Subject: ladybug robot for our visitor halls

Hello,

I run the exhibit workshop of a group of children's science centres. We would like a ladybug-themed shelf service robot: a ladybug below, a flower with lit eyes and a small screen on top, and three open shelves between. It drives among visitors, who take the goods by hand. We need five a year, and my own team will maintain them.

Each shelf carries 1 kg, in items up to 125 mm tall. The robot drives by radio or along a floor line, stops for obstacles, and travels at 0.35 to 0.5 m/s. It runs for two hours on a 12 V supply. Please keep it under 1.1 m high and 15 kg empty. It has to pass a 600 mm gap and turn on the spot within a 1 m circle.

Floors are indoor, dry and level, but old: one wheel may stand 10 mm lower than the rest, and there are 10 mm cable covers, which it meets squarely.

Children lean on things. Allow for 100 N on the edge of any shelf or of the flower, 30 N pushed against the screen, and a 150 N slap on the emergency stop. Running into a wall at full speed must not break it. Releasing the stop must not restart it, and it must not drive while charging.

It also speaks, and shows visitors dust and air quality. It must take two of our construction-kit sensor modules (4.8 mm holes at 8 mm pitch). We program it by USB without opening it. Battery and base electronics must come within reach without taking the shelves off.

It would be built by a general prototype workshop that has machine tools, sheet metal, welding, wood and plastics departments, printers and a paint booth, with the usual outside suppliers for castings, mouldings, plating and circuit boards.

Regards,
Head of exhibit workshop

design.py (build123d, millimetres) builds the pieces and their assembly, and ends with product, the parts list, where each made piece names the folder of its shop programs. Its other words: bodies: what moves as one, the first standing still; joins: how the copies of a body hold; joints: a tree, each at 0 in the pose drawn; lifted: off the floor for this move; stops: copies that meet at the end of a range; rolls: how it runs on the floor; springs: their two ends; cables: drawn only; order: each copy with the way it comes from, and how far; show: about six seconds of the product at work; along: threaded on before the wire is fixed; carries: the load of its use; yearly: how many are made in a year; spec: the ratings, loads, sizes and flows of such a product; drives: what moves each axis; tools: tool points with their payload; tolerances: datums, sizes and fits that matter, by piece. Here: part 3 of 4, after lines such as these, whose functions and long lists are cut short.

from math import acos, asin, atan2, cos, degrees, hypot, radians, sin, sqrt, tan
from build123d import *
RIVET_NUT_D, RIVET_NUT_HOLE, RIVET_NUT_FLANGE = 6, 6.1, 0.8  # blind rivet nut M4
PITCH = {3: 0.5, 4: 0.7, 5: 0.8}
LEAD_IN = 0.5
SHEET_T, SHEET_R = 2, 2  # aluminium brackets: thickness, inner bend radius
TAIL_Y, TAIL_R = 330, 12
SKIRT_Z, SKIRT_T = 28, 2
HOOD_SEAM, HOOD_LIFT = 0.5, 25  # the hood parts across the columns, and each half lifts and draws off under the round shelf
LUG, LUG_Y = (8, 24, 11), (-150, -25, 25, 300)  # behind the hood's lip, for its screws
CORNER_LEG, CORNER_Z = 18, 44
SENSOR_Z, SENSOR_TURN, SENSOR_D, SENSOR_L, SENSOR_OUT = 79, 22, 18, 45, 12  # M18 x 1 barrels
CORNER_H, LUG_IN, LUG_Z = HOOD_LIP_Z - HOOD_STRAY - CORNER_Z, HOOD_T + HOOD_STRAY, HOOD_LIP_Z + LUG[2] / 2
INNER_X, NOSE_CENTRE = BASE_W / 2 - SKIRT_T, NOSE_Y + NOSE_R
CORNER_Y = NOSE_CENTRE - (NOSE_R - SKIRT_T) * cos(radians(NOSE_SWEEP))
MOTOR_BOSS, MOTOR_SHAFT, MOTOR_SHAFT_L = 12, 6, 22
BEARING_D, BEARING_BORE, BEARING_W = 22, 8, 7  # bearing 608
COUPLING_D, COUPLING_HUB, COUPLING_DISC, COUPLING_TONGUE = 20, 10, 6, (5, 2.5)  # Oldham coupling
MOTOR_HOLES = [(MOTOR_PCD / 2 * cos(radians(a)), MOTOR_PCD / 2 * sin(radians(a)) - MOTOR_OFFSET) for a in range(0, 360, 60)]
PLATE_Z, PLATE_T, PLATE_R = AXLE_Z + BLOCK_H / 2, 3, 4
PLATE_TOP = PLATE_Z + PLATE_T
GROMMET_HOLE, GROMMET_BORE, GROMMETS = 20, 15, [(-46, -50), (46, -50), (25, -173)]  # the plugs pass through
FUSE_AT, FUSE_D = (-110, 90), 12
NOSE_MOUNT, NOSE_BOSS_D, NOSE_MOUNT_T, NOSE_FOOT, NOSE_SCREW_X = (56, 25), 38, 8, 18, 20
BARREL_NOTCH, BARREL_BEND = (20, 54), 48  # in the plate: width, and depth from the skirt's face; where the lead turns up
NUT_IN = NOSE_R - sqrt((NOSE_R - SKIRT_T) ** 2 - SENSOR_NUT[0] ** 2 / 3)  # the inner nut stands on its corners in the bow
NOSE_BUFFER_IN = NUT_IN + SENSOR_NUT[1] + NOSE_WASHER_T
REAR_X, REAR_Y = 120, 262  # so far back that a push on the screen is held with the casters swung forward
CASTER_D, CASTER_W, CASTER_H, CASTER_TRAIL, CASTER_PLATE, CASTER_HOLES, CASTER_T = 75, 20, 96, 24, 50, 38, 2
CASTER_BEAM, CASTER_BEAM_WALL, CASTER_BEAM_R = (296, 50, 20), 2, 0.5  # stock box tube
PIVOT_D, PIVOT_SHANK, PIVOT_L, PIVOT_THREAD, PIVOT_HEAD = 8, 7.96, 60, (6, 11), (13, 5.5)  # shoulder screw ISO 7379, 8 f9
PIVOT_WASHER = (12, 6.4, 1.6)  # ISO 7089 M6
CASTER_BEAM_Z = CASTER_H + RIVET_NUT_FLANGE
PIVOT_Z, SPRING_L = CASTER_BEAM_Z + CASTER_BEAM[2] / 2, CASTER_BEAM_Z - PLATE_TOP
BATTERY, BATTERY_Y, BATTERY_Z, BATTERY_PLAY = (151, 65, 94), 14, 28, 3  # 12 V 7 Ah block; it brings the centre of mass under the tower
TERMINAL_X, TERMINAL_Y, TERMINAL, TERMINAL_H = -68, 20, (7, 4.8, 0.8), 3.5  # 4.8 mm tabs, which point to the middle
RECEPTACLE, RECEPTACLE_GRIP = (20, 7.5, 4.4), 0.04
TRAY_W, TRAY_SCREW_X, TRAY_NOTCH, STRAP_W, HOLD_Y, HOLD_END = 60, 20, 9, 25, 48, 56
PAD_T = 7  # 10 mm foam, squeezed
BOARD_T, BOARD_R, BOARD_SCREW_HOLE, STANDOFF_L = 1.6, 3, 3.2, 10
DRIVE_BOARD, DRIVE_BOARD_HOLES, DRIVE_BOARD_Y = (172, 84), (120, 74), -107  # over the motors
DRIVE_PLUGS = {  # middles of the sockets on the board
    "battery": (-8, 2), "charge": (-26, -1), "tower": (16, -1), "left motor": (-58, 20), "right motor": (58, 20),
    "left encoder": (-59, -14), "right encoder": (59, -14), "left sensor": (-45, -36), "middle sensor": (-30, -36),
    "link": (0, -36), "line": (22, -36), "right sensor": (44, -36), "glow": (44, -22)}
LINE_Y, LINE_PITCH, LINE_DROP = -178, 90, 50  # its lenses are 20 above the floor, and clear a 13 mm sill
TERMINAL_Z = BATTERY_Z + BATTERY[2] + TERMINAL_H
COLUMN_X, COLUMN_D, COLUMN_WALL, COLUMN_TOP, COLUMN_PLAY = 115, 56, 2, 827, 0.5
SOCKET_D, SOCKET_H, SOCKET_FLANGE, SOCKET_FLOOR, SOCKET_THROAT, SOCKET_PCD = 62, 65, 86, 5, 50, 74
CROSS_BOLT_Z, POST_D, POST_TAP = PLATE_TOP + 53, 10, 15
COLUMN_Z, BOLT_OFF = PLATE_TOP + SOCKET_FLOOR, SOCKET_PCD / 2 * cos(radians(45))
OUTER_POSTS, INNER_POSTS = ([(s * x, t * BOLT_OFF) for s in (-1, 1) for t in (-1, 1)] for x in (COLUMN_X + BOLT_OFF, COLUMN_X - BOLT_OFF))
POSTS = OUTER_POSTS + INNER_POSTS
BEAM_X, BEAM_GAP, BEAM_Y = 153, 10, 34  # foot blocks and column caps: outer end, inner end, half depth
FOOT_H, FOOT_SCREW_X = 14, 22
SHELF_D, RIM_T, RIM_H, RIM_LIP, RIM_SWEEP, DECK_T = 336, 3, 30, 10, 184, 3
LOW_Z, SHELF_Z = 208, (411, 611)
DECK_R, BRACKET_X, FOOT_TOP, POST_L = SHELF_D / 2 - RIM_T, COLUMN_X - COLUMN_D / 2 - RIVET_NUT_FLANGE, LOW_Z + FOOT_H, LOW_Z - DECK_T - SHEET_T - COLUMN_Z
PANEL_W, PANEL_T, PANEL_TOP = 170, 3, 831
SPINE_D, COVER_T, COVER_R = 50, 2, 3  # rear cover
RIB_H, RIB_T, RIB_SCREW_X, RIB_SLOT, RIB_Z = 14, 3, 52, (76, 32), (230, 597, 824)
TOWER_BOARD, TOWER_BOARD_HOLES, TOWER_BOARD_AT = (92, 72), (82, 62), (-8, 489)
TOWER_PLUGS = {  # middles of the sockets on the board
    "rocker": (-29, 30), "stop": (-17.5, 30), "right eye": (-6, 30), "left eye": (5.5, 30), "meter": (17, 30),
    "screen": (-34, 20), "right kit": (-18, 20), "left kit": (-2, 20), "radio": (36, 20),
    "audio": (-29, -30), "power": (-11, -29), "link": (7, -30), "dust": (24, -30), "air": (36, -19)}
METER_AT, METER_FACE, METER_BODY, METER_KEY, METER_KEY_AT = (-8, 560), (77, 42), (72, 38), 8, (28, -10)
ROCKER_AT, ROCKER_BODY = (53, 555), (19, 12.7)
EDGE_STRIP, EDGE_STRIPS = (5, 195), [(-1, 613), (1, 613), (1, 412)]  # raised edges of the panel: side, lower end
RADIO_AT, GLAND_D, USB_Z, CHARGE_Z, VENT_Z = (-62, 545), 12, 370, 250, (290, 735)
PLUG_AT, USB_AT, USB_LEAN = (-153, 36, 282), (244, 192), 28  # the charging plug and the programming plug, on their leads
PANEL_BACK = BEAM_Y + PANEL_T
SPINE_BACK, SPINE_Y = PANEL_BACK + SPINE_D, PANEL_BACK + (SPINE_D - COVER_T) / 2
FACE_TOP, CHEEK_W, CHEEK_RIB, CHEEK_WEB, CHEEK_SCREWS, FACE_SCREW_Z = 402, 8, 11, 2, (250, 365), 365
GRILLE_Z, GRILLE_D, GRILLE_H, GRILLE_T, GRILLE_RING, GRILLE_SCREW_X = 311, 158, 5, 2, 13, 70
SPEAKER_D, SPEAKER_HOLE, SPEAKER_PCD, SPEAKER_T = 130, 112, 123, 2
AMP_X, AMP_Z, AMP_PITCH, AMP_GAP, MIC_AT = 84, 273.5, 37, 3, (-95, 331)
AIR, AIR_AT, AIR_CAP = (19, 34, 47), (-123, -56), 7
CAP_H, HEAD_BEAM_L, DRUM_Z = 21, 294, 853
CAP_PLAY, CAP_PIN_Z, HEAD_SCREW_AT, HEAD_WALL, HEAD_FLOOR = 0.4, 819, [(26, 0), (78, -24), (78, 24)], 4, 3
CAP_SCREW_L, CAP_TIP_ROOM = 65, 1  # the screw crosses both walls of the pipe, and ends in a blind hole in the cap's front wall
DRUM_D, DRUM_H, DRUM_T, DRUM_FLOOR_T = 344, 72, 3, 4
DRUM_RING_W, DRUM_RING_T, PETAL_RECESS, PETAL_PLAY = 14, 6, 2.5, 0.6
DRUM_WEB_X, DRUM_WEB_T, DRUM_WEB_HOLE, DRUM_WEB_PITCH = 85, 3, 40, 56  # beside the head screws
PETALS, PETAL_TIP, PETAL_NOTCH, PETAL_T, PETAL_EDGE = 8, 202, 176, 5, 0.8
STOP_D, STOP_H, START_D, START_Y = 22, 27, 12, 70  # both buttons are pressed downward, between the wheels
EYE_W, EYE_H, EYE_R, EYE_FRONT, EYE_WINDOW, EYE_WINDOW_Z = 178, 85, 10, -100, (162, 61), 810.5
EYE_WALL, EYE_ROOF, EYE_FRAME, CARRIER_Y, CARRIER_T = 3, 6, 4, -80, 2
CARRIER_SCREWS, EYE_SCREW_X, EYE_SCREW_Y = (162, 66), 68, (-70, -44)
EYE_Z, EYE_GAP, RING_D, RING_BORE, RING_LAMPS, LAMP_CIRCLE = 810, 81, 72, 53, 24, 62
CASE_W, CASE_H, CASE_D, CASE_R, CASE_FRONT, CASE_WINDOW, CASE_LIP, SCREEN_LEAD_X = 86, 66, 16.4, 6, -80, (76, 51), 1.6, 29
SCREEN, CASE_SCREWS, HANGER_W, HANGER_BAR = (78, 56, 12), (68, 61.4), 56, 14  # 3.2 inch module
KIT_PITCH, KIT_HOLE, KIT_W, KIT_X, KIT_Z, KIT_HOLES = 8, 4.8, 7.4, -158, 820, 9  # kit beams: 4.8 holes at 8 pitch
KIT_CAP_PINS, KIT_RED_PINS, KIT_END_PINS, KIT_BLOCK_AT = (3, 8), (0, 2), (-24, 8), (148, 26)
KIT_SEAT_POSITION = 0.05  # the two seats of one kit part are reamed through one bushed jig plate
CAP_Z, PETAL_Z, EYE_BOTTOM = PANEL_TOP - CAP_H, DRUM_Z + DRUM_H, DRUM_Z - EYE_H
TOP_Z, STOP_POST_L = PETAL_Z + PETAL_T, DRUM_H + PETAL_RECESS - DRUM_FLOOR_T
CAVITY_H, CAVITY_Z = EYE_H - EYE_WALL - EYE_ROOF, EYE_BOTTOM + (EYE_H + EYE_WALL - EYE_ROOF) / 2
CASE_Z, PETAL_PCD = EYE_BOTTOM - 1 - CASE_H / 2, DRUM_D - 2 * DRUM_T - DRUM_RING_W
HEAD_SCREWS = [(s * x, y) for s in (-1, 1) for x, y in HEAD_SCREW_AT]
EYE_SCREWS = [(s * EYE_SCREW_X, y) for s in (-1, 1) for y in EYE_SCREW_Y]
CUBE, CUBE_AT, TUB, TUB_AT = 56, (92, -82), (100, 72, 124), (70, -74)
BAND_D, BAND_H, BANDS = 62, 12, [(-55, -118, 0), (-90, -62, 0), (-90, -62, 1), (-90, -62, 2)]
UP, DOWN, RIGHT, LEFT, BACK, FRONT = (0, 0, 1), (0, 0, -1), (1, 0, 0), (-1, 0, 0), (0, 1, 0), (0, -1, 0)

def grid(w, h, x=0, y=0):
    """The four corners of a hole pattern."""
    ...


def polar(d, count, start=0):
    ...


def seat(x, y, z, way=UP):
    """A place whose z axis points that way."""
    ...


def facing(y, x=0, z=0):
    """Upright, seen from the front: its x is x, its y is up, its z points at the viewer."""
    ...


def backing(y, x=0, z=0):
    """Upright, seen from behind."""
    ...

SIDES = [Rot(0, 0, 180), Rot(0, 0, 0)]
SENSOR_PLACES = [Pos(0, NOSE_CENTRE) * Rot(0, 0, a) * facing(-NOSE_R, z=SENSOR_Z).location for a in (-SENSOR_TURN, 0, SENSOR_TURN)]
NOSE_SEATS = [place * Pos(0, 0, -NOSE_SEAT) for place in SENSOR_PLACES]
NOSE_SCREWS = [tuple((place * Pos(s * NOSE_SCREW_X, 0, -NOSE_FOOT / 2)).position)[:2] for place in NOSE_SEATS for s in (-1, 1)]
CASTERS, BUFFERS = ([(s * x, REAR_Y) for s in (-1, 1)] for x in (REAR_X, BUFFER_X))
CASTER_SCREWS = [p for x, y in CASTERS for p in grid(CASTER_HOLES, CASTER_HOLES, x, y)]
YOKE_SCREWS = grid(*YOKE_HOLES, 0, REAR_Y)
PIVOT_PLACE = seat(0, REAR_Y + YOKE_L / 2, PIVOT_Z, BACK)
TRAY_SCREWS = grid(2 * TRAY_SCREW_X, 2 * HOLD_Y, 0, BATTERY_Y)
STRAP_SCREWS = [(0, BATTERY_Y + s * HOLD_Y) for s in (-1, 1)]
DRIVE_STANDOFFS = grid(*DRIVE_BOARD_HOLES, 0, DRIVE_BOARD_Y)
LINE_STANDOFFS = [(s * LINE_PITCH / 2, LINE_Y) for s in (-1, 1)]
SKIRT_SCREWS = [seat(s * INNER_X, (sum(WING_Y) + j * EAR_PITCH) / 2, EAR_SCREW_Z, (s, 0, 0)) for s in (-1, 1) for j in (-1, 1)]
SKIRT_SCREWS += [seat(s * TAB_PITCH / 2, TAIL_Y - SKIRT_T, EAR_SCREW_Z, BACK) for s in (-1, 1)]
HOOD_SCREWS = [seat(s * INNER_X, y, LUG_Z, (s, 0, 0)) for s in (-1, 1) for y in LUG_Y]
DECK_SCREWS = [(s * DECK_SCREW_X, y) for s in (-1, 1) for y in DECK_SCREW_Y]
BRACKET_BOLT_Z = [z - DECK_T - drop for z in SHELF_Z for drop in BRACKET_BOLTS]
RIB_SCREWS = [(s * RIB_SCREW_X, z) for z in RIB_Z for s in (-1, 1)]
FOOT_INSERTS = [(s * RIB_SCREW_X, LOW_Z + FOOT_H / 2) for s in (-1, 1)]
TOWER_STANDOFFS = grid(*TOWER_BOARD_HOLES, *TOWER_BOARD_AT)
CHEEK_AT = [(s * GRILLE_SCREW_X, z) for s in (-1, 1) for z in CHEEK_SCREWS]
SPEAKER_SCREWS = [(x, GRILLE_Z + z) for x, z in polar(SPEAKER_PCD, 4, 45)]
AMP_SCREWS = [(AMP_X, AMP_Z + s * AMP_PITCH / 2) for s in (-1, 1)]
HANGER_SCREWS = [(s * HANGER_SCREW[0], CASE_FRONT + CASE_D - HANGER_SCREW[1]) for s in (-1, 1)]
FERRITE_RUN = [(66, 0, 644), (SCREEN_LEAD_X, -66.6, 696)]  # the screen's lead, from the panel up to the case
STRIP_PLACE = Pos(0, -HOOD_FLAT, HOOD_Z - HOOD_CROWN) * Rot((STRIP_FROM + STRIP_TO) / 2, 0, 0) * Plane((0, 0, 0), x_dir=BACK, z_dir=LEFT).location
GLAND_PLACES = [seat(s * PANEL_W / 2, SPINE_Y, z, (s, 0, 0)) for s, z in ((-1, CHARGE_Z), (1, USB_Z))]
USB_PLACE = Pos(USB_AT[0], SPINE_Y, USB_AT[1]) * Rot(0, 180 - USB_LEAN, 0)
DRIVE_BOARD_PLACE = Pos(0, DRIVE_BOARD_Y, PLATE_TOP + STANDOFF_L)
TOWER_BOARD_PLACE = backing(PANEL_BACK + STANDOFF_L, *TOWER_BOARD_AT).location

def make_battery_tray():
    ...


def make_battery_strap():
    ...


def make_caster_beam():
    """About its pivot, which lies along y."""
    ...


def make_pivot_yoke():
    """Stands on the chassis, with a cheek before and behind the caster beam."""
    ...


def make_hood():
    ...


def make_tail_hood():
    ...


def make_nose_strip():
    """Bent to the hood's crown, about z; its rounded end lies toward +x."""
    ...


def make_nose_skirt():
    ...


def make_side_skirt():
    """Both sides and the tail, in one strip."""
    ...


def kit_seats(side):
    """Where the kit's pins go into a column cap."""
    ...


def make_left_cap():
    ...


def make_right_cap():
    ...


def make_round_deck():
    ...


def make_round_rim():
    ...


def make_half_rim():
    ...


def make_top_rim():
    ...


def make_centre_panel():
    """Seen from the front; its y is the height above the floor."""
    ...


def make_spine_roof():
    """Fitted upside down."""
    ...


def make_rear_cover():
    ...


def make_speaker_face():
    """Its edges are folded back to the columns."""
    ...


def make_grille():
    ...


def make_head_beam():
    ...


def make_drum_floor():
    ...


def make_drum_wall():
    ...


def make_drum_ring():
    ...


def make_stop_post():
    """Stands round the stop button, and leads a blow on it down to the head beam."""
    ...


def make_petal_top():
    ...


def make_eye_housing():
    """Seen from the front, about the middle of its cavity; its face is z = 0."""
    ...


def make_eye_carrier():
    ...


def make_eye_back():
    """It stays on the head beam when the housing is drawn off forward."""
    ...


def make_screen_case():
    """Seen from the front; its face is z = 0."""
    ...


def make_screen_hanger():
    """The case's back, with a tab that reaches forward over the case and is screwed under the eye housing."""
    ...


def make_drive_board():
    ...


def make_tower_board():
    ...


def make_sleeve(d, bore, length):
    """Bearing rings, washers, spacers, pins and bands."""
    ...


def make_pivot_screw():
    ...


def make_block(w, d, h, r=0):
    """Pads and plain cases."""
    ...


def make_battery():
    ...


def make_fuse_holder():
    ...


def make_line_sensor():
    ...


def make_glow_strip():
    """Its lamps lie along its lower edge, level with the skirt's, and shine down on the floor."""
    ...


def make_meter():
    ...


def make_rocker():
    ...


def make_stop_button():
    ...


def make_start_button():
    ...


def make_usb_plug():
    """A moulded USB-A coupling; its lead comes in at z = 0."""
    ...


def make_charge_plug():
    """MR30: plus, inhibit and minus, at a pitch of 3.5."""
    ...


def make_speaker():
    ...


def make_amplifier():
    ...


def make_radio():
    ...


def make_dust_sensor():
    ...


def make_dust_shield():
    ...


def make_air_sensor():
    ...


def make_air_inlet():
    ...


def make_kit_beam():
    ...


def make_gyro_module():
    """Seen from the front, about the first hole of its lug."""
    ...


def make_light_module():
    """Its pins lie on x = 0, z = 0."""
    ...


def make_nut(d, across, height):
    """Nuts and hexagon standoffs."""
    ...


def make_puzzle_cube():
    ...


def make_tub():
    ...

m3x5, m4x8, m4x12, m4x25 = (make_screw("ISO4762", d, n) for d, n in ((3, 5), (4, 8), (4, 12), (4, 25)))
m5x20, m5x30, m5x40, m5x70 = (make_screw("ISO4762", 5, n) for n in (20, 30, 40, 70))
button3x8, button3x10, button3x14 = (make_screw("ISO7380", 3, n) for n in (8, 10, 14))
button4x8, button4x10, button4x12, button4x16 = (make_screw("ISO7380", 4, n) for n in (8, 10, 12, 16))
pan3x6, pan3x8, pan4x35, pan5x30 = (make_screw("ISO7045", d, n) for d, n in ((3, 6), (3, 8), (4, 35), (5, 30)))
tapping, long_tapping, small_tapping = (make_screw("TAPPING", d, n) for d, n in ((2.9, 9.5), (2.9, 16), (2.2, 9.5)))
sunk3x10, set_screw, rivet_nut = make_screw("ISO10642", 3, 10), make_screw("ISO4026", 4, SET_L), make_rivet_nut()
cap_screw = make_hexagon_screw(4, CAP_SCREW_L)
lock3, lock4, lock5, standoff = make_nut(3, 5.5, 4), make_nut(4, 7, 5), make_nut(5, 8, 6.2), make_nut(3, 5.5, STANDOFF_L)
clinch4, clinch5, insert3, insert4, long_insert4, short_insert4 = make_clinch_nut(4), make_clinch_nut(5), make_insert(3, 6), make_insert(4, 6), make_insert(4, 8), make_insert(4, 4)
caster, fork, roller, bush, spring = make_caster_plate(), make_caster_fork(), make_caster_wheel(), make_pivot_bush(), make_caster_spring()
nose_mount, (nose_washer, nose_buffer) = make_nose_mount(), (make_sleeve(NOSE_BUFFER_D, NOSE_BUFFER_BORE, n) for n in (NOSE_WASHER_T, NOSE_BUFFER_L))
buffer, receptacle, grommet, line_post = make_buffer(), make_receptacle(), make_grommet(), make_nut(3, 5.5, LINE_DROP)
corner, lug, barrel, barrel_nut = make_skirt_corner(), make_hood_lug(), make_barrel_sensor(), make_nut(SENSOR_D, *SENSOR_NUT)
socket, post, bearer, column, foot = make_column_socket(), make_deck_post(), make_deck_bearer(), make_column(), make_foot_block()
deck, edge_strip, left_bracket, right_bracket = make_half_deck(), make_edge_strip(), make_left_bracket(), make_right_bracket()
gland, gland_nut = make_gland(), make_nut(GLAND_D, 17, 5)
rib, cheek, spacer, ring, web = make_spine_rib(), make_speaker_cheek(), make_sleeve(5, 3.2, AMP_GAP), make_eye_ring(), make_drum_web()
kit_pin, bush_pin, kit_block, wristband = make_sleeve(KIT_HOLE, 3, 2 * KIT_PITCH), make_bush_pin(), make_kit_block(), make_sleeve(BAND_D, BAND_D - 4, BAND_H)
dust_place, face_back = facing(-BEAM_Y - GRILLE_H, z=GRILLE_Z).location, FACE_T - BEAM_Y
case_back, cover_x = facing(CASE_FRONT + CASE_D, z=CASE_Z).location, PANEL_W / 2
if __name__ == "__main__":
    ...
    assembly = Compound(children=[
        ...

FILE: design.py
        *[Pos(x, y, CASTER_H) * caster for x, y in CASTERS],  # Caster plate
        *[Pos(x, y, CASTER_H) * fork for x, y in CASTERS],  # Caster fork
        *[seat(x, y + CASTER_TRAIL, CASTER_D / 2, RIGHT) * roller for x, y in CASTERS],  # Caster wheel
        *[seat(x, y, CASTER_BEAM_Z, DOWN) * rivet_nut for x, y in CASTER_SCREWS],  # Caster nut
        *[seat(x, y, CASTER_H - CASTER_T, DOWN) * button4x12 for x, y in CASTER_SCREWS],  # Caster screw
        Pos(0, REAR_Y, PIVOT_Z) * make_caster_beam(),  # Caster beam-1
        *[seat(0, REAR_Y + s * CASTER_BEAM[1] / 2, PIVOT_Z, (0, s, 0)) * bush for s in (-1, 1)],  # Pivot bush
        Pos(0, REAR_Y, PLATE_TOP) * make_pivot_yoke(),  # Pivot yoke-1
        PIVOT_PLACE * make_pivot_screw(),  # Pivot screw-1
        PIVOT_PLACE * seat(0, 0, -PIVOT_L, DOWN) * make_sleeve(*PIVOT_WASHER),  # Pivot washer-1
        PIVOT_PLACE * seat(0, 0, -PIVOT_L - PIVOT_WASHER[2], DOWN) * make_nut(PIVOT_THREAD[0], 10, 7),  # Pivot nut-1
        *[seat(x, y, PLATE_TOP + PLATE_T) * clinch4 for x, y in YOKE_SCREWS],  # Yoke nut
        *[seat(x, y, PLATE_Z, DOWN) * button4x10 for x, y in YOKE_SCREWS],  # Yoke screw
        *[seat(x, y, PLATE_TOP, DOWN) * buffer for x, y in BUFFERS],  # Beam buffer
        *[Pos(x, y, PLATE_TOP) * spring for x, y in BUFFERS],  # Caster spring
        seat(0, BATTERY_Y, PLATE_Z, UP) * Rot(0, 180, 0) * make_battery_tray(),  # Battery tray-1
        *[seat(x, y, PLATE_TOP) * clinch4 for x, y in TRAY_SCREWS],  # Tray nut
        *[seat(x, y, PLATE_Z - SHEET_T, DOWN) * m4x8 for x, y in TRAY_SCREWS],  # Tray screw
        Pos(0, BATTERY_Y, BATTERY_Z) * make_battery(),  # Battery-1
        *[Pos(TERMINAL_X, BATTERY_Y + s * TERMINAL_Y, TERMINAL_Z) * receptacle for s in (-1, 1)],  # Receptacle
        Pos(0, BATTERY_Y, BATTERY_Z + BATTERY[2]) * make_block(STRAP_W, 50, PAD_T),  # Strap pad-1
        Pos(0, BATTERY_Y, PLATE_TOP) * make_battery_strap(),  # Battery strap-1
        *[seat(x, y, PLATE_Z, DOWN) * clinch4 for x, y in STRAP_SCREWS],  # Strap nut
        *[seat(x, y, PLATE_TOP + SHEET_T) * m4x8 for x, y in STRAP_SCREWS],  # Strap screw
        Pos(*FUSE_AT, PLATE_Z) * make_fuse_holder(),  # Fuse holder-1
        Pos(*FUSE_AT, PLATE_TOP) * make_nut(FUSE_D, 15, 3),  # Fuse nut-1
        *[Pos(x, y, PLATE_Z) * grommet for x, y in GROMMETS],  # Grommet
        DRIVE_BOARD_PLACE * make_drive_board(),  # Drive board-1
        *[Pos(x, y, PLATE_TOP) * standoff for x, y in DRIVE_STANDOFFS],  # Drive standoff
        *[seat(x, y, PLATE_Z, DOWN) * pan3x8 for x, y in DRIVE_STANDOFFS],  # Standoff screw
        *[seat(x, y, PLATE_TOP + STANDOFF_L + BOARD_T) * pan3x6 for x, y in DRIVE_STANDOFFS],  # Drive board screw
        Pos(0, LINE_Y, PLATE_Z - LINE_DROP) * make_line_sensor(),  # Line sensor-1
        *[Pos(x, y, PLATE_Z - LINE_DROP) * line_post for x, y in LINE_STANDOFFS],  # Line standoff
        *[seat(x, y, PLATE_TOP) * pan3x8 for x, y in LINE_STANDOFFS],  # Line standoff screw
        *[seat(x, y, PLATE_Z - LINE_DROP - BOARD_T, DOWN) * pan3x6 for x, y in LINE_STANDOFFS],  # Line sensor screw
        Pos(0, 0, 0) * make_hood(),  # Hood-1
        Pos(0, 0, 0) * make_tail_hood(),  # Tail hood-1
        *[Pos(s * (INNER_X - LUG_IN), y, LUG_Z) * Rot(0, 0, 90 - 90 * s) * lug for s in (-1, 1) for y in LUG_Y],  # Hood lug

        *[place * Pos(0, 0, -LUG_IN - LEAD_IN) * insert3 for place in HOOD_SCREWS],  # Lug insert
        *[place * Pos(0, 0, SKIRT_T) * button3x10 for place in HOOD_SCREWS],  # Hood screw
        STRIP_PLACE * make_nose_strip(),  # Nose strip-1
        Pos(0, 0, 0) * make_nose_skirt(),  # Nose skirt-1
        Pos(0, 0, 0) * make_side_skirt(),  # Side skirt-1
        *[Pos(s * INNER_X, CORNER_Y, CORNER_Z + CORNER_H / 2) * Rot(0, 90 - 90 * s, 0) * corner for s in (-1, 1)],  # Skirt corner
        *[place * seat(0, 0, -PLATE_T, DOWN) * clinch4 for place in SKIRT_SCREWS],  # Skirt nut
        *[place * Pos(0, 0, SKIRT_T) * button4x8 for place in SKIRT_SCREWS],  # Skirt screw
        *[place * barrel for place in SENSOR_PLACES],  # Barrel sensor
        *[place * barrel_nut for place in SENSOR_PLACES],  # Outer sensor nut
        *[place * seat(0, 0, -NUT_IN, DOWN) * barrel_nut for place in SENSOR_PLACES],  # Inner sensor nut
        *[place * Pos(0, 0, -NOSE_BUFFER_IN) * nose_washer for place in SENSOR_PLACES],  # Nose washer
        *[place * Pos(0, 0, NOSE_MOUNT_T) * nose_buffer for place in NOSE_SEATS],  # Nose buffer
        *[place * nose_mount for place in NOSE_SEATS],  # Nose mount
        *[seat(x, y, PLATE_Z, DOWN) * clinch4 for x, y in NOSE_SCREWS],  # Nose nut
        *[seat(x, y, SENSOR_Z + NOSE_MOUNT[1] / 2) * button4x16 for x, y in NOSE_SCREWS],  # Nose screw
        Pos(0, 0, SKIRT_Z) * make_glow_strip(),  # Glow strip-1
        *[Pos(s * COLUMN_X, 0, PLATE_TOP) * socket for s in (-1, 1)],  # Column socket
        *[Pos(x, y, COLUMN_Z) * post for x, y in POSTS],  # Deck post
        *[seat(x, y, PLATE_Z, DOWN) * m5x20 for x, y in POSTS],  # Post screw
        *[side * Pos(COLUMN_X, 0, COLUMN_Z) * column for side in SIDES],  # Column
        *[seat(s * COLUMN_X, SOCKET_D / 2, CROSS_BOLT_Z, BACK) * m5x70 for s in (-1, 1)],  # Cross bolt
        *[seat(s * COLUMN_X, -SOCKET_D / 2, CROSS_BOLT_Z, FRONT) * lock5 for s in (-1, 1)],  # Cross nut
        *[side * Pos(COLUMN_X, 0, LOW_Z - DECK_T) * bearer for side in SIDES],  # Deck bearer
        Pos(0, 0, LOW_Z) * make_round_deck(),  # Round deck-1
        Pos(0, 0, LOW_Z + RIM_LIP - RIM_H) * make_round_rim(),  # Round rim-1
        *[Pos(s * COLUMN_X, 0, LOW_Z + FOOT_H / 2) * Rot(0, 90 - 90 * s, 0) * foot for s in (-1, 1)],  # Foot block
        *[seat(x, BEAM_Y, z, BACK) * insert4 for x, z in FOOT_INSERTS],  # Foot insert
        *[seat(x, PANEL_BACK, z, BACK) * button4x10 for x, z in FOOT_INSERTS],  # Panel foot screw
        *[seat(x, y, FOOT_TOP) * pan5x30 for x, y in OUTER_POSTS],  # Foot screw
        *[seat(x, y, FOOT_TOP) * m5x30 for x, y in INNER_POSTS],  # Bearer screw
        *[seat(s * FOOT_SCREW_X, 0, FOOT_TOP) * m4x25 for s in (-1, 1)],  # Foot bolt
        *[seat(s * FOOT_SCREW_X, 0, LOW_Z - DECK_T, DOWN) * lock4 for s in (-1, 1)],  # Foot nut
        *[Pos(-BRACKET_X, 0, z - DECK_T) * left_bracket for z in SHELF_Z],  # Left bracket
        *[Pos(BRACKET_X, 0, z - DECK_T) * right_bracket for z in SHELF_Z],  # Right bracket
        *[seat(s * (BRACKET_X + RIVET_NUT_FLANGE), 0, z, (-s, 0, 0)) * rivet_nut for s in (-1, 1) for z in BRACKET_BOLT_Z],  # Rivet nut
        *[seat(s * (BRACKET_X - SHEET_T), 0, z, (-s, 0, 0)) * button4x12 for s in (-1, 1) for z in BRACKET_BOLT_Z],  # Bracket screw
        *[Pos(0, 0, z) * deck for z in SHELF_Z],  # Half deck
        Pos(0, 0, SHELF_Z[0] + RIM_LIP - RIM_H) * make_half_rim(),  # Half rim-1
        Pos(0, 0, SHELF_Z[1] + RIM_LIP - RIM_H) * make_top_rim(),  # Top rim-1
        *[seat(x, y, z) * sunk3x10 for z in SHELF_Z for x, y in DECK_SCREWS],  # Deck screw
        *[seat(x, y, z - DECK_T - SHEET_T, DOWN) * lock3 for z in SHELF_Z for x, y in DECK_SCREWS],  # Deck nut
        Pos(-COLUMN_X, 0, CAP_Z) * make_left_cap(),  # Left cap-1
        Pos(COLUMN_X, 0, CAP_Z) * make_right_cap(),  # Right cap-1
        *[seat(s * RIB_SCREW_X, BEAM_Y, RIB_Z[2], BACK) * insert4 for s in (-1, 1)],  # Cap insert
        *[seat(s * COLUMN_X, BEAM_Y, CAP_PIN_Z, BACK) * short_insert4 for s in (-1, 1)],  # Pin insert
        *[seat(s * COLUMN_X, BEAM_Y, CAP_PIN_Z, BACK) * cap_screw for s in (-1, 1)],  # Cap screw
        *[seat(x, y, PANEL_TOP) * long_insert4 for x, y in HEAD_SCREWS],  # Head insert
        facing(PANEL_BACK).location * make_centre_panel(),  # Centre panel-1
        *[facing(BEAM_Y, s * (PANEL_W - EDGE_STRIP[0]) / 2, z).location * edge_strip for s, z in EDGE_STRIPS],  # Edge strip
        facing(BEAM_Y, *METER_AT).location * make_meter(),  # Battery meter-1
        facing(BEAM_Y, *ROCKER_AT).location * Rot(0, 0, 90) * make_rocker(),  # Rocker switch-1
        TOWER_BOARD_PLACE * make_tower_board(),  # Tower board-1
        *[seat(x, PANEL_BACK, z, BACK) * standoff for x, z in TOWER_STANDOFFS],  # Tower standoff
        *[seat(x, BEAM_Y, z, FRONT) * pan3x8 for x, z in TOWER_STANDOFFS],  # Panel screw
        *[seat(x, PANEL_BACK + STANDOFF_L + BOARD_T, z, BACK) * pan3x6 for x, z in TOWER_STANDOFFS],  # Tower board screw
        backing(PANEL_BACK, *RADIO_AT).location * make_radio(),  # Radio module-1
        *[Pos(0, PANEL_BACK, z) * rib for z in RIB_Z[:2]],  # Spine rib
        Pos(0, PANEL_BACK, RIB_Z[2]) * Rot(0, 180, 0) * make_spine_roof(),  # Spine roof-1
        *[seat(x, PANEL_BACK + RIB_T, z, BACK) * m4x12 for x, z in RIB_SCREWS],  # Rib screw
        *[seat(x, BEAM_Y, z, FRONT) * lock4 for x, z in RIB_SCREWS[:4]],  # Rib nut
        *[seat(s * (cover_x - COVER_T), SPINE_Y, z, (s, 0, 0)) * insert3 for z in RIB_Z for s in (-1, 1)],  # Rib insert
        Pos(0, 0, 0) * make_rear_cover(),  # Rear cover-1
        *[seat(s * cover_x, SPINE_Y, z, (s, 0, 0)) * button3x8 for s in (-1, 1) for z in RIB_Z],  # Cover screw
        *[place * gland for place in GLAND_PLACES],  # Gland
        *[place * seat(0, 0, -COVER_T, DOWN) * gland_nut for place in GLAND_PLACES],  # Gland nut
        USB_PLACE * make_usb_plug(),  # USB plug-1
        Pos(*PLUG_AT) * make_charge_plug(),  # Charge plug-1
        *[Pos(s * GRILLE_SCREW_X, face_back, FOOT_TOP) * cheek for s in (-1, 1)],  # Speaker cheek
        *[seat(x, PANEL_BACK, z, BACK) * tapping for x, z in CHEEK_AT],  # Cheek screw
        Pos(0, 0, 0) * make_speaker_face(),  # Speaker face-1
        *[seat(s * GRILLE_SCREW_X, -BEAM_Y, FACE_SCREW_Z, FRONT) * tapping for s in (-1, 1)],  # Face screw
        facing(face_back, z=GRILLE_Z).location * make_speaker(),  # Speaker-1
        *[seat(x, -BEAM_Y, z, FRONT) * button3x10 for x, z in SPEAKER_SCREWS],  # Speaker screw
        *[seat(x, face_back + SPEAKER_T, z, BACK) * lock3 for x, z in SPEAKER_SCREWS],  # Speaker nut
        backing(face_back + AMP_GAP, AMP_X, AMP_Z).location * make_amplifier(),  # Amplifier-1
        *[seat(x, face_back, z, BACK) * spacer for x, z in AMP_SCREWS],  # Amplifier spacer
        *[seat(x, -BEAM_Y, z, FRONT) * button3x14 for x, z in AMP_SCREWS],  # Amplifier screw
        *[seat(x, face_back + AMP_GAP + BOARD_T, z, BACK) * lock3 for x, z in AMP_SCREWS],  # Amplifier nut
        facing(-BEAM_Y, z=GRILLE_Z).location * make_grille(),  # Grille-1
        *[seat(s * GRILLE_SCREW_X, -BEAM_Y - GRILLE_H, GRILLE_Z, FRONT) * long_tapping for s in (-1, 1)],  # Grille screw
        dust_place * make_dust_sensor(),  # Dust sensor-1
        dust_place * make_dust_shield(),  # Dust shield-1
        Pos(*AIR_AT, LOW_Z) * make_air_sensor(),  # Air sensor-1
        Pos(*AIR_AT, LOW_Z + AIR[2] - AIR_CAP) * make_air_inlet(),  # Air inlet-1
        Pos(0, 0, PANEL_TOP) * make_head_beam(),  # Head beam-1
        Pos(0, 0, DRUM_Z) * make_drum_floor(),  # Drum floor-1
        Pos(0, 0, DRUM_Z) * make_drum_wall(),  # Drum wall-1
        *[Pos(s * DRUM_WEB_X - DRUM_WEB_T / 2, 0, DRUM_Z + DRUM_FLOOR_T) * Plane.YZ.location * web for s in (-1, 1)],  # Drum web
        Pos(0, 0, PETAL_Z + PETAL_RECESS - DRUM_RING_T) * make_drum_ring(),  # Drum ring-1
        *[seat(x, y, DRUM_Z + DRUM_FLOOR_T) * pan4x35 for x, y in HEAD_SCREWS],  # Head screw
        Pos(0, 0, PETAL_Z) * make_petal_top(),  # Petal top-1
        *[seat(x, y, TOP_Z) * tapping for x, y in polar(PETAL_PCD, PETALS, -90)],  # Petal screw
        Pos(0, 0, DRUM_Z + DRUM_FLOOR_T) * make_stop_post(),  # Stop post-1
        Pos(0, 0, TOP_Z) * make_stop_button(),  # Stop button-1
        seat(0, 0, PETAL_Z + PETAL_RECESS, DOWN) * make_nut(STOP_D, 27, 4),  # Stop nut-1
        Pos(0, START_Y, TOP_Z) * make_start_button(),  # Start button-1
        seat(0, START_Y, PETAL_Z + PETAL_RECESS, DOWN) * make_nut(START_D, 15, 3),  # Start nut-1
        facing(EYE_FRONT, z=CAVITY_Z).location * make_eye_housing(),  # Eye housing-1
        *[seat(x, y, DRUM_Z + DRUM_FLOOR_T) * tapping for x, y in EYE_SCREWS],  # Eye screw
        facing(CARRIER_Y, z=CAVITY_Z).location * make_eye_carrier(),  # Eye carrier-1
        *[seat(x, CARRIER_Y + CARRIER_T, z, BACK) * tapping for x, z in grid(*CARRIER_SCREWS, 0, CAVITY_Z)],  # Carrier screw
        facing(-BEAM_Y, z=CAVITY_Z).location * make_eye_back(),  # Eye back-1
        *[facing(CARRIER_Y, s * EYE_GAP / 2, EYE_Z).location * ring for s in (-1, 1)],  # Eye ring
        facing(CASE_FRONT, z=CASE_Z).location * make_screen_case(),  # Screen case-1
        facing(CASE_FRONT + CASE_LIP + SCREEN[2], z=CASE_Z).location * make_block(*SCREEN),  # Screen-1
        case_back * make_block(50, 30, CASE_D - CASE_LIP - SCREEN[2]),  # Screen pad-1
        case_back * make_screen_hanger(),  # Screen hanger-1
        *[case_back * seat(x, y, -SHEET_T, DOWN) * small_tapping for x, y in grid(*CASE_SCREWS)],  # Case screw
        *[seat(x, y, EYE_BOTTOM - SHEET_T, DOWN) * button3x10 for x, y in HANGER_SCREWS],  # Hanger screw
        *[seat(x, y, EYE_BOTTOM + EYE_WALL) * lock3 for x, y in HANGER_SCREWS],  # Hanger nut
        facing(-BEAM_Y, KIT_X, KIT_Z).location * make_kit_beam(),  # Kit beam-1
        *[seat(KIT_X + k * KIT_PITCH, KIT_PITCH - BEAM_Y, KIT_Z, FRONT) * kit_pin for k in KIT_CAP_PINS],  # Beam pin
        facing(-BEAM_Y - KIT_PITCH, KIT_X, KIT_Z).location * make_gyro_module(),  # Gyro module-1
        *[seat(KIT_X + k * KIT_PITCH, -BEAM_Y - 2 * KIT_PITCH, KIT_Z, FRONT) * bush_pin for k in KIT_RED_PINS],  # Bush pin
        Pos(BEAM_X, 0, KIT_Z) * make_light_module(),  # Light module-1
        *[seat(BEAM_X - KIT_PITCH, y, KIT_Z, RIGHT) * kit_pin for y in KIT_END_PINS],  # Module pin
        *[Pos(s * KIT_BLOCK_AT[0], KIT_BLOCK_AT[1], CAP_Z) * Rot(0, 0, 90 - 90 * s) * kit_block for s in (-1, 1)],  # Kit block
        *[seat(s * KIT_BLOCK_AT[0], KIT_BLOCK_AT[1], CAP_Z - KIT_PITCH) * kit_pin for s in (-1, 1)],  # Block pin
        seat(*FERRITE_RUN[0], Vector(FERRITE_RUN[1]) - Vector(FERRITE_RUN[0])) * Pos(0, 0, 2) * make_sleeve(11, 4.4, 20),  # Ferrite-1
        Pos(*CUBE_AT, LOW_Z) * make_puzzle_cube(),  # Puzzle cube-1
        Pos(*TUB_AT, SHELF_Z[0]) * make_tub(),  # Tub-1
        *[Pos(x, y, SHELF_Z[0] + k * BAND_H) * wristband for x, y, k in BANDS],  # Wristband
    ])


# ======================================================================== the product
def copies(name, first, last=None):
    """Copies 1 to first, or first to last."""
    return [f"{name}-{k}" for k in (range(1, first + 1) if last is None else range(first, last + 1))]


def share(name, count, k):
    """The k-th set of count copies."""
    return copies(name, (k - 1) * count + 1, k * count)


def put(names, way=UP, travel=30):
    return {"put": [names] if isinstance(names, str) else names, "from": list(way), "travel": travel}


def led(names, *moves):
    """Put in along several straight moves, listed from its place outward."""
    return {"put": [names] if isinstance(names, str) else names, "path": [list(m) for m in moves]}


def group(name, first, *steps):
    return {"group": name, "steps": [{"put": [first] if isinstance(first, str) else first}, *steps]}


def made(name, material, finish, **more):
    return {name: {"folder": name.lower().replace(" ", "_"), "material": material, "finish": finish, **more}}


def bought(what, *names, **more):
    return {name: {"bought": what, **more} for name in names}


def thread(male, d, pitch, start, end):
    return {"male": male, "d": d, "pitch": pitch, "from": list(start), "to": list(end)}


def bore_thread(d, pitch, length):
    return [thread(False, d, pitch, (0, 0, 0), (0, 0, length))]


def lead(d, finish, *corners):
    """A cable along straight runs, which turns each corner in an arc."""
    points = [Vector(c) for c in corners]
    ways = [(b - a).normalized() for a, b in zip(points, points[1:])]
    through = [(points[0], ways[0])]
    for corner, a, b in zip(points[1:], ways, ways[1:]):
        reach = 3.5 * d * tan(acos(max(-1, min(1, a.dot(b)))) / 2)
        through += [(corner - a * reach, a), (corner + b * reach, b)]
    through.append((points[-1], ways[-1]))
    kept = [through[0], *[b for a, b in zip(through, through[1:]) if (b[0] - a[0]).dot(b[1]) > 0.5]]
    return {"d": d, "finish": finish, "through": [["frame", [round(v, 1) for v in p], [round(v, 3) for v in way]] for p, way in kept]}


def from_drive_board(plug, height, aside=0):
    """Straight up out of a socket on the drive board, to that height."""
    x, y = DRIVE_PLUGS[plug][0] + aside, DRIVE_BOARD_Y + DRIVE_PLUGS[plug][1]
    return [(x, y, PLATE_TOP + STANDOFF_L + BOARD_T + 7), (x, y, height)]


def from_terminal(side):
    """Straight out of a battery receptacle."""
    return [(x, BATTERY_Y + side * TERMINAL_Y, TERMINAL_Z) for x in (TERMINAL_X + RECEPTACLE[0], -34)]


def from_barrel(k, height):
    """Straight back out of a barrel sensor, and up through the plate's notch to that height."""
    return [tuple((SENSOR_PLACES[k] * Pos(0, rise, -depth)).position) for rise, depth in ((0, SENSOR_L - SENSOR_OUT), (0, BARREL_BEND), (height - SENSOR_Z, BARREL_BEND))]


def from_tower_board(plug, depth, aside=0):
    """Straight back out of a socket on the tower board, to that y."""
    x, z = TOWER_BOARD_AT[0] - TOWER_PLUGS[plug][0] + aside, TOWER_BOARD_AT[1] + TOWER_PLUGS[plug][1]
    return [(x, PANEL_BACK + STANDOFF_L + BOARD_T + 7, z), (x, depth, z)]


def drive_steps(k, s):
    out, back = (s, 0, 0), (-s, 0, 0)
    rings = [[f"Inner ring-{n}", f"Outer ring-{n}"] for n in (2 * k - 1, 2 * k)]
    return [
        group(f"spindle {k}", f"Axle-{k}", put(rings[0], back), put(rings[1], out, 45)),
        group(f"motor {k}", f"Motor bracket-{k}", put([f"Gearmotor-{k}", f"Motor shaft-{k}"], back), put(share("Motor screw", 4, k), out, 10)),
        group(f"drive {k}", f"Bearing block-{k}", put(share("Dowel", 2, k)), put(f"@spindle {k}", out, 50), put(f"Bearing cover-{k}", out, 40),
              put(share("Bearing screw", 2, k), out), put(f"Hub-{k}", out, 40), put(f"Set screw-{3 * k}", DOWN, 12),
              put([f"Wheel-{k}", f"Tyre-{k}"], out), put(share("Wheel screw", 4, k), out), put([f"Coupling-{k}", f"Coupling disc-{k}", f"Coupling hub-{k}"], back),
              put(f"Set screw-{3 * k - 1}", DOWN, 12), put(f"@motor {k}", back, 40), put(f"Set screw-{3 * k - 2}", DOWN, 12)),
        put(f"@drive {k}", DOWN, 60), put(share("Block screw", 2, k), DOWN, 45), put(share("Mount screw", 2, k), DOWN, 40)]


def caster(n):
    return [f"Caster plate-{n}", f"Caster fork-{n}", f"Caster wheel-{n}"]


def beam_steps():
    """Beam, casters and yoke are put together on the bench, and go down on their springs."""
    return [
        group("caster beam", "Caster beam-1", put(copies("Caster nut", 8), DOWN, 15), put("Pivot bush-1", FRONT, 10), put("Pivot bush-2", BACK, 10),
              put(caster(1), DOWN), put(caster(2), DOWN), put(copies("Caster screw", 8), DOWN, 15)),
        group("rear axle", "Pivot yoke-1", put(copies("Yoke nut", 4), UP, 8), put("@caster beam"), put("Pivot screw-1", BACK, 80),
              put("Pivot washer-1", FRONT, 15), put("Pivot nut-1", FRONT, 15)),
        put(copies("Beam buffer", 2)), put(copies("Caster spring", 2)), put("@rear axle", UP, 100), put(copies("Yoke screw", 4), DOWN, 15)]


def sensor_steps(k):
    a = radians((k - 2) * SENSOR_TURN)
    out, back = (sin(a), -cos(a), 0), (-sin(a), cos(a), 0)
    return [put(f"Barrel sensor-{k}", out, 40), put(f"Outer sensor nut-{k}", out, 20), *[put(f"{name}-{k}", back, 40) for name in ("Inner sensor nut", "Nose washer", "Nose buffer", "Nose mount")]]


def column_steps(k, s, hand):
    """Each column is fitted out on the bench, and goes down through the round shelf into its socket."""
    return [
        group(f"cap {k}", f"{hand} cap-1", put(share("Head insert", 3, k), UP, 12), put([f"Cap insert-{k}", f"Pin insert-{k}"], BACK, 12)),
        group(f"column {k}", f"Column-{k}", put(share("Rivet nut", 4, k), (-s, 0, 0), 15), put(copies(f"{hand} bracket", 2), (-s, 0, 0), 20),
              put(share("Bracket screw", 4, k), (-s, 0, 0), 15), put(f"@cap {k}"), put(f"Cap screw-{k}", BACK, CAP_SCREW_L + 10)),
        put(f"@column {k}", UP, 160), put(f"Cross bolt-{k}", BACK, 80), put(f"Cross nut-{k}", FRONT, 15)]


def hood_lugs(side):
    """The lugs' numbers on the front half (side -1) or the rear one, each with its hand."""
    return [(n, s) for n, (s, y) in enumerate(((s, y) for s in (-1, 1) for y in LUG_Y), 1) if side * y > 0]


def hood_steps(name, side, *more):
    lugs = hood_lugs(side)
    return [
        *[group(f"lug {n}", f"Hood lug-{n}", put(f"Lug insert-{n}", (s, 0, 0), 10)) for n, s in lugs],
        group(name.lower(), f"{name}-1", *[put(f"@lug {n}", DOWN, 20) for n, _ in lugs], *more),
        led(f"@{name.lower()}", (0, 0, HOOD_LIFT), (0, side * (TAIL_Y + 20), 0)), *[put(f"Hood screw-{n}", (s, 0, 0), 15) for n, s in lugs]]


def rib_steps(k, rib):
    return [group(f"rib {k}", rib, put(f"Rib insert-{2 * k - 1}", LEFT, 12), put(f"Rib insert-{2 * k}", RIGHT, 12)), put(f"@rib {k}", BACK, 20)]


def shelf_steps(k, rim):
    return [group(f"shelf {k}", f"Half deck-{k}", put(rim)), put(f"@shelf {k}", FRONT, 220),
            led(share("Deck screw", 4, k), (0, 0, 25), (0, -150, 0)), led(share("Deck nut", 4, k), (0, 0, -25), (0, -150, 0))]


def kit_tolerances(side):
    """A cap's pair of pin seats, from the face that the kit part lies on and from the first seat."""
    pair = kit_seats(side)[:2]
    face, bores = tuple((pair[0] * Pos(KIT_HOLE, 0)).position), [tuple((place * Pos(0, 0, -KIT_PITCH / 2)).position) for place in pair]
    return {"datums": [face, bores[0]], "features": [{"at": at, "size": "H7", "position": KIT_SEAT_POSITION} for at in bores]}


def pressed(names, into):
    return [[name, into, "press"] for name in names]


GREEN, LIME, RED, WHITE, GREY, DARK, BLACK = (f"{c} plastic" for c in ("#0b7a33", "#6fbf26", "#c0201a", "#e6e6dc", "#70746f", "#484b48", "#17171a"))
SHEET, BAR, ALUMINIUM, WIRE = "aluminium 5052-H32", "aluminium 6061-T6", "aluminium", "black rubber"
MOTOR = "DC gear motor 37D 12 V 168:1, 62 rpm, 5 A stall, with 64 CPR Hall encoder"
WHEEL = "robot wheel 125 x 20, rubber tyre, bore 14, four 4.5 holes on 26"
CASTER = "swivel plate castor 75 mm, 96 high, 40 kg, rubber tread"
COUPLING = "Oldham coupling 20 x 26, bores 6 and 8, 3 N m, takes 1 mm of offset"
HANDS = ((1, -1, "left"), (2, 1, "right"))
WHEEL_PARTS = {"Motor shaft": 1, "Coupling hub": 1, "Coupling disc": 1, "Coupling": 1, "Axle": 1, "Inner ring": 2, "Hub": 1, "Set screw": 3, "Wheel": 1, "Tyre": 1, "Wheel screw": 4}
NUTS_ON_TOP = [nut for name in ("Tray", "Mount", "Block") for nut in copies(f"{name} nut", 4)]
NUTS_BELOW = copies("Strap nut", 2) + copies("Nose nut", 6)

product = {
    "name": "Ladybug shelf service robot",
    "yearly": 5,
    "pieces": {
        **made("Chassis", SHEET, ALUMINIUM), **made("Motor bracket", SHEET, ALUMINIUM), **made("Bearing cover", SHEET, ALUMINIUM),
        **made("Pivot yoke", SHEET, ALUMINIUM), **made("Battery tray", SHEET, ALUMINIUM), **made("Battery strap", SHEET, ALUMINIUM),
        **made("Left bracket", SHEET, ALUMINIUM), **made("Right bracket", SHEET, ALUMINIUM), **made("Screen hanger", SHEET, ALUMINIUM), **made("Deck bearer", SHEET, ALUMINIUM),
        **made("Bearing block", BAR, ALUMINIUM), **made("Hub", BAR, ALUMINIUM),
        **made("Caster beam", "aluminium 6063-T6", ALUMINIUM), **made("Column socket", BAR, ALUMINIUM), **made("Deck post", BAR, ALUMINIUM),
        **made("Axle", "stainless steel 303", "stainless steel"), **made("Caster spring", "stainless steel 304", "stainless steel"),
        **made("Hood", "ABS", RED), **made("Tail hood", "ABS", RED), **made("Hood lug", "ABS", BLACK), **made("Nose strip", "ABS", BLACK),
        **made("Nose skirt", "ABS", BLACK), **made("Side skirt", "ABS", BLACK), **made("Skirt corner", "ABS", BLACK), **made("Nose mount", "PETG", DARK),
        **made("Column", "PVC", GREEN), **made("Round deck", "PVC", LIME), **made("Half deck", "PVC", LIME),
        **made("Round rim", "ABS", GREEN, inside=WHITE), **made("Half rim", "ABS", GREEN, inside=WHITE), **made("Top rim", "ABS", GREEN, inside=WHITE),
        **made("Foot block", "PETG", DARK), **made("Left cap", "PETG", DARK), **made("Right cap", "PETG", DARK),
        **made("Centre panel", "ABS", WHITE), **made("Rear cover", "ABS", WHITE), **made("Spine rib", "PETG", WHITE), **made("Spine roof", "PETG", WHITE),
        **made("Speaker face", "ABS", WHITE), **made("Speaker cheek", "PETG", WHITE), **made("Grille", "ABS", WHITE), **made("Edge strip", "ABS", WHITE),
        **made("Head beam", "ABS", WHITE), **made("Drum floor", "ABS", WHITE), **made("Drum wall", "ABS", GREEN),
        **made("Drum web", "ABS", WHITE), **made("Drum ring", "ABS", WHITE), **made("Petal top", "ABS", WHITE), **made("Stop post", "ABS", WHITE),
        **made("Eye housing", "PETG", GREY), **made("Eye carrier", "ABS", BLACK), **made("Eye back", "ABS", BLACK), **made("Screen case", "PETG", GREY),
        **made("Drive board", "FR4", "#146b32 plastic"), **made("Tower board", "FR4", "#146b32 plastic"), **made("Eye ring", "FR4", "#19e03a plastic"),
        **bought(MOTOR, "Gearmotor", finish="zinc steel", grams=200, threads=[thread(False, 3, PITCH[3], (x, y, 0), (x, y, -4)) for x, y in MOTOR_HOLES]),
        **bought(MOTOR, "Motor shaft", finish="steel", material="steel", grams=6),
        **{name: {"bought": COUPLING, "finish": ALUMINIUM, "material": "aluminium", "grams": 8,
                  "threads": [thread(False, 4, PITCH[4], (0, -COUPLING_D / 2, -COUPLING_HUB / 2), (0, -bore / 2, -COUPLING_HUB / 2))]}
           for name, bore in (("Coupling hub", MOTOR_SHAFT), ("Coupling", BEARING_BORE))},
        **bought(COUPLING, "Coupling disc", finish=BLACK, material="acetal (POM)", grams=2),

        **bought("FOOT 12x12", "Beam buffer"), **bought("ISO7089 M6", "Pivot washer"), **bought("ISO7040 M6", "Pivot nut"),
        **bought("flanged polymer plain bearing 8 x 10 x 5.5", "Pivot bush", finish=DARK, material="PA6", grams=0.4),
        **bought("shoulder screw ISO 7379, 8 x 60, M6", "Pivot screw", finish="blackened steel", material="steel", grams=31,
                 threads=[thread(True, PIVOT_THREAD[0], 1, (0, 0, -PIVOT_L), (0, 0, -PIVOT_L - PIVOT_THREAD[1]))]),
        **bought("rubber ring buffer 19 x 34 x 10, 70 Shore A", "Nose buffer", finish="black rubber", material="rubber", grams=7),
        **bought("BEARING 608", "Inner ring", "Outer ring"),
        **bought(WHEEL, "Wheel", finish=BLACK, material="PA6", grams=45),
        **bought(WHEEL, "Tyre", finish="black rubber", material="rubber", grams=60),
        **bought(CASTER, "Caster plate", finish="zinc steel", material="steel", grams=45),
        **bought(CASTER, "Caster fork", finish="zinc steel", material="steel", grams=65),
        **bought(CASTER, "Caster wheel", finish="#55585c plastic", material="PP", grams=60),
        **bought("sealed lead battery 12 V 7 Ah", "Battery", finish="#2b2d31 plastic", grams=2050),
        **bought("insulated push-on receptacle 4.8, for 1.5 mm2", "Receptacle", finish="#2456b8 plastic", grams=1),
        **bought("foam tape 25 x 50 x 10", "Strap pad", finish="black foam", material="foam", grams=1),
        **bought("foam tape 50 x 30 x 4", "Screen pad", finish="black foam", material="foam", grams=1),
        **bought("panel fuse holder 5 x 20, 16 A, with fuse 15 A", "Fuse holder", finish=BLACK, grams=8, threads=[thread(True, FUSE_D, 1, (0, 0, 0), (0, 0, 12))]),
        **bought("panel nut M12 x 1", "Fuse nut", "Start nut", finish=BLACK, grams=1, threads=bore_thread(FUSE_D, 1, 3)),
        **bought("rubber snap-in grommet for a 20 mm hole, bore 15", "Grommet", finish="black rubber", material="rubber", grams=1),
        **bought("infrared proximity sensor E18-D80NK, M18, 5 V 25 mA, 30 to 800 mm", "Barrel sensor", finish="#2a1c20 plastic", grams=22,
                 threads=[thread(True, SENSOR_D, 1, (0, 0, SENSOR_OUT), (0, 0, SENSOR_OUT - SENSOR_L))]),
        **bought("panel nut M18 x 1", "Outer sensor nut", "Inner sensor nut", finish=BLACK, grams=1, threads=bore_thread(SENSOR_D, 1, 4)),
        **bought("five-channel infrared line sensor 5 V 60 mA, reach 40 mm", "Line sensor", finish="#1c3f94 plastic", grams=14),
        **bought("side-emitting blue LED strip 12 V 2.4 W/m, 30 lamps a metre, self-adhesive", "Glow strip", finish="#2f7dff plastic", grams=20, flexible=True),
        **bought("battery meter 12 V 10 mA, snap-in", "Battery meter", finish=BLACK, grams=30),
        **bought("snap-in rocker switch 21 x 15, on-off, 6 A", "Rocker switch", finish=BLACK, grams=4),
        **bought("latching mushroom stop button 22 mm, short body, 1 NC, 5 A", "Stop button", finish="#d01818 plastic", grams=45, threads=[thread(True, STOP_D, 1, (0, 0, 0), (0, 0, -12))]),
        **bought("momentary push button 12 mm, 1 NO, 1 A", "Start button", finish=GREEN, grams=5, threads=[thread(True, START_D, 1, (0, 0, 0), (0, 0, -10))]),
        **bought("panel nut M22 x 1", "Stop nut", finish=BLACK, grams=2, threads=bore_thread(STOP_D, 1, 4)),
        **bought("GLAND M12", "Gland", finish=BLACK), **bought("lock nut M12 x 1.5", "Gland nut", finish=BLACK, grams=1, threads=bore_thread(GLAND_D, 1.5, 5)),
        **bought("USB-A coupling, moulded on its lead", "USB plug", finish=BLACK, grams=8),
        **bought("clip-on ferrite sleeve for 4 mm cable", "Ferrite", finish=BLACK, grams=5),
        **bought("MR30 three-pole plug, female, 15 A", "Charge plug", finish="#e8c21a plastic", grams=2),
        **bought("serial radio module HC-05, 5 V 40 mA", "Radio module", finish="#1c3f94 plastic", grams=5),
        **bought("speaker 130 mm, 8 ohm 10 W", "Speaker", finish=BLACK, grams=280),
        **bought("amplifier module PAM8302, 5 V 1.5 W", "Amplifier", finish="#1c3f94 plastic", grams=5),
        **bought("optical dust sensor GP2Y1010, 5 V 20 mA", "Dust sensor", finish=BLACK, grams=13),
        **bought("optical dust sensor GP2Y1010, 5 V 20 mA", "Dust shield", finish="nickel", grams=3),
        **bought("air quality sensor, 5 V 100 mA", "Air sensor", finish="#0f3d5c plastic", grams=30),
        **bought("air quality sensor, 5 V 100 mA", "Air inlet", finish=BLACK, grams=4),
        **bought("serial TFT display 3.2 inch, 320 x 240, outline 78 x 56, 5 V 150 mA", "Screen", finish="#0b0b0c plastic", grams=45),
        **bought("construction kit gyro sensor, 5 V 20 mA", "Gyro module", finish="#b9bbb8 plastic", grams=16),
        **bought("construction kit light sensor, 5 V 20 mA", "Light module", finish=WHITE, grams=16),
        **bought("construction kit beam, 9 holes", "Kit beam", finish="#3c3f3d plastic", material="ABS", grams=3),
        **bought("construction kit cross block", "Kit block", finish=WHITE, material="ABS", grams=2),
        **bought("construction kit friction pin", "Beam pin", "Module pin", "Block pin", finish=BLACK, material="ABS", grams=0.2),
        **bought("construction kit friction pin with bush", "Bush pin", finish="#b3161c plastic", material="ABS", grams=0.4),
        **bought("hexagon standoff M3 x 10", "Drive standoff", "Tower standoff", finish="brass", material="brass", grams=1.6, threads=bore_thread(3, PITCH[3], STANDOFF_L)),
        **bought("hexagon standoff M3 x 50", "Line standoff", finish="brass", material="brass", grams=9, threads=bore_thread(3, PITCH[3], LINE_DROP)),
        **bought("knurled blind rivet nut M4, grip 0.5 to 3", "Rivet nut", "Caster nut", finish=ALUMINIUM, material="aluminium", grams=0.5, set=True,
                 threads=[thread(False, 4, PITCH[4], (0, 0, -3), (0, 0, -8))]),
        **bought("nylon spacer 3.2 x 5 x 3", "Amplifier spacer", finish=WHITE, material="PA6", grams=0.1),
        **bought("nylon washer 19 x 34 x 3", "Nose washer", finish=WHITE, material="PA6", grams=2),
        **bought("ISO4762 M3x5", "Motor screw"), **bought("ISO4762 M4x8", "Tray screw", "Strap screw"),
        **bought("ISO4762 M4x12", "Wheel screw", "Rib screw"), **bought("ISO4762 M4x25", "Foot bolt"), **bought("ISO7380 M4x12", "Bracket screw", "Caster screw"),
        **bought("ISO4762 M5x30", "Bearer screw"), **bought("ISO4762 M5x40", "Block screw"), **bought("ISO4762 M5x20", "Post screw"), **bought("ISO4762 M5x70", "Cross bolt"),
        **bought("ISO7380 M3x8", "Bearing screw", "Cover screw"), **bought("ISO7380 M3x10", "Speaker screw", "Hanger screw"),
        **bought("ISO7380 M3x14", "Amplifier screw", finish="blackened steel"), **bought("ISO7380 M3x10", "Hood screw", finish="blackened steel"), **bought("ISO7380 M4x8", "Skirt screw", finish="blackened steel"),
        **bought("ISO7380 M4x8", "Mount screw"), **bought("ISO7380 M4x10", "Yoke screw", "Panel foot screw"), **bought("ISO7380 M4x16", "Nose screw"),
        **bought("ISO7045 M3x6", "Drive board screw", "Tower board screw", "Line sensor screw"),
        **bought("ISO7045 M3x8", "Line standoff screw", "Standoff screw", "Panel screw"),
        **bought("ISO7045 M4x35", "Head screw"), **bought("ISO7045 M5x30", "Foot screw"), **bought("ISO10642 M3x10", "Deck screw"),
        **bought("TAPPING 2.9x9.5", "Cheek screw", "Face screw", "Petal screw", "Eye screw", "Carrier screw"),
        **bought("TAPPING 2.9x16", "Grille screw"), **bought("TAPPING 2.2x9.5", "Case screw"),
        **bought(f"ISO4017 M4x{CAP_SCREW_L}", "Cap screw"), **bought("ISO4026 M4x5", "Set screw"), **bought("ISO2338 4x10", "Dowel"),
        **bought("ISO10511 M3", "Deck nut", "Speaker nut", "Hanger nut", "Amplifier nut"), **bought("ISO10511 M4", "Foot nut", "Rib nut"), **bought("ISO7040 M5", "Cross nut"),
        **bought("CLINCH M4", "Mount nut", "Yoke nut", "Nose nut", "Tray nut", "Strap nut", "Skirt nut"), **bought("CLINCH M5", "Block nut"),
        **bought("INSERT M3x6", "Rib insert", "Lug insert"), **bought("INSERT M4x4", "Pin insert"), **bought("INSERT M4x6", "Foot insert", "Cap insert"), **bought("INSERT M4x8", "Head insert"),
        **bought("puzzle cube", "Puzzle cube", finish="#e9e4d8 plastic", grams=75, prop=True),
        **bought("ribbed plastic tub", "Tub", finish="#e3b010 plastic", grams=90, prop=True),
        **bought("silicone wristband", "Wristband", finish="#c4182a plastic", grams=5, prop=True),
    },
    "bodies": {
        "frame": ["Chassis-1"],
        **{f"{hand} wheel": [c for name, count in WHEEL_PARTS.items() for c in share(name, count, k)] for k, _, hand in HANDS},
        "caster beam": ["Caster beam-1", *copies("Pivot bush", 2), *copies("Caster plate", 2), *copies("Caster nut", 8), *copies("Caster screw", 8)],
        **{f"fork {n}": [f"Caster fork-{n}"] for n in (1, 2)},
        **{f"roller {n}": [f"Caster wheel-{n}"] for n in (1, 2)},
    },
    "joins": [
        # Screws that go into metal threads under the chassis or into rivet nuts are set with medium threadlocker, which is not listed
        # Inserts are melted in; the kit's slit pins spring in their holes, and the receptacles on their tabs: press
        # Plastic sheets are solvent-welded; strip, pads, eye rings, radio, dust and air sensors stick with tape: glue
        *pressed(NUTS_ON_TOP + NUTS_BELOW + copies("Skirt nut", 6), "Chassis-1"),
        *[[nut, f"Column-{k}", "stake"] for k in (1, 2) for nut in share("Rivet nut", 4, k)],
        *[[nut, "Caster beam-1", "stake"] for nut in copies("Caster nut", 8)],
        *pressed(copies("Pivot bush", 2), "Caster beam-1"), *pressed(copies("Yoke nut", 4), "Pivot yoke-1"),
        *[[grommet, "Chassis-1", "snap"] for grommet in copies("Grommet", 3)],
        *[join for k in (1, 2) for join in (
            *pressed(share("Inner ring", 2, k), f"Axle-{k}"),
            *pressed(share("Dowel", 2, k), f"Bearing block-{k}"), *pressed([f"Receptacle-{k}"], "Battery-1"),
            *pressed([f"Foot insert-{k}"], f"Foot block-{k}"), *pressed(share("Rib insert", 2, k), f"Spine rib-{k}"), *pressed([f"Block pin-{k}"], f"Kit block-{k}"),
            [f"Beam buffer-{k}", "Chassis-1", "glue"], [f"Skirt corner-{k}", "Side skirt-1", "glue"], [f"Skirt corner-{k}", "Nose skirt-1", "glue"],
            [f"Eye ring-{k}", "Eye carrier-1", "glue"],
            [f"Drum web-{k}", "Drum floor-1", "glue"], [f"Drum web-{k}", "Drum ring-1", "glue"])],
        *[join for k, _, hand in HANDS for join in pressed([*share("Head insert", 3, k), f"Cap insert-{k}", f"Pin insert-{k}", f"Block pin-{k}"], f"{hand.title()} cap-1")],
        *pressed(share("Rib insert", 2, 3), "Spine roof-1"),
        *pressed(copies("Beam pin", 2), "Left cap-1"), *pressed(copies("Beam pin", 2) + copies("Bush pin", 2), "Kit beam-1"), *pressed(copies("Bush pin", 2), "Gyro module-1"),
        *pressed(copies("Module pin", 2), "Right cap-1"), *pressed(copies("Module pin", 2), "Light module-1"),
        *[join for name, side in (("Hood-1", -1), ("Tail hood-1", 1)) for n, _ in hood_lugs(side)
          for join in ([f"Hood lug-{n}", name, "glue"], [f"Lug insert-{n}", f"Hood lug-{n}", "press"])],
        *[[strip, "Centre panel-1", "glue"] for strip in copies("Edge strip", len(EDGE_STRIPS))],
        ["Half rim-1", "Half deck-1", "glue"], ["Top rim-1", "Half deck-2", "glue"], ["Stop post-1", "Drum floor-1", "glue"],
        ["Strap pad-1", "Battery strap-1", "glue"], ["Glow strip-1", "Side skirt-1", "glue"], ["Glow strip-1", "Nose skirt-1", "glue"],
        ["Nose strip-1", "Hood-1", "glue"], ["Round rim-1", "Round deck-1", "glue"], ["Drum wall-1", "Drum floor-1", "glue"], ["Drum ring-1", "Drum wall-1", "glue"],
        ["Battery meter-1", "Centre panel-1", "snap"], ["Rocker switch-1", "Centre panel-1", "snap"], ["Radio module-1", "Centre panel-1", "glue"],
        ["Dust sensor-1", "Grille-1", "glue"],
        ["Air sensor-1", "Round deck-1", "glue"], ["Screen pad-1", "Screen-1", "glue"], ["Eye back-1", "Head beam-1", "glue"],
        ["Puzzle cube-1", "Round deck-1", "rests"], ["Tub-1", "Half deck-1", "rests"], ["Wristband-1", "Half deck-1", "rests"],
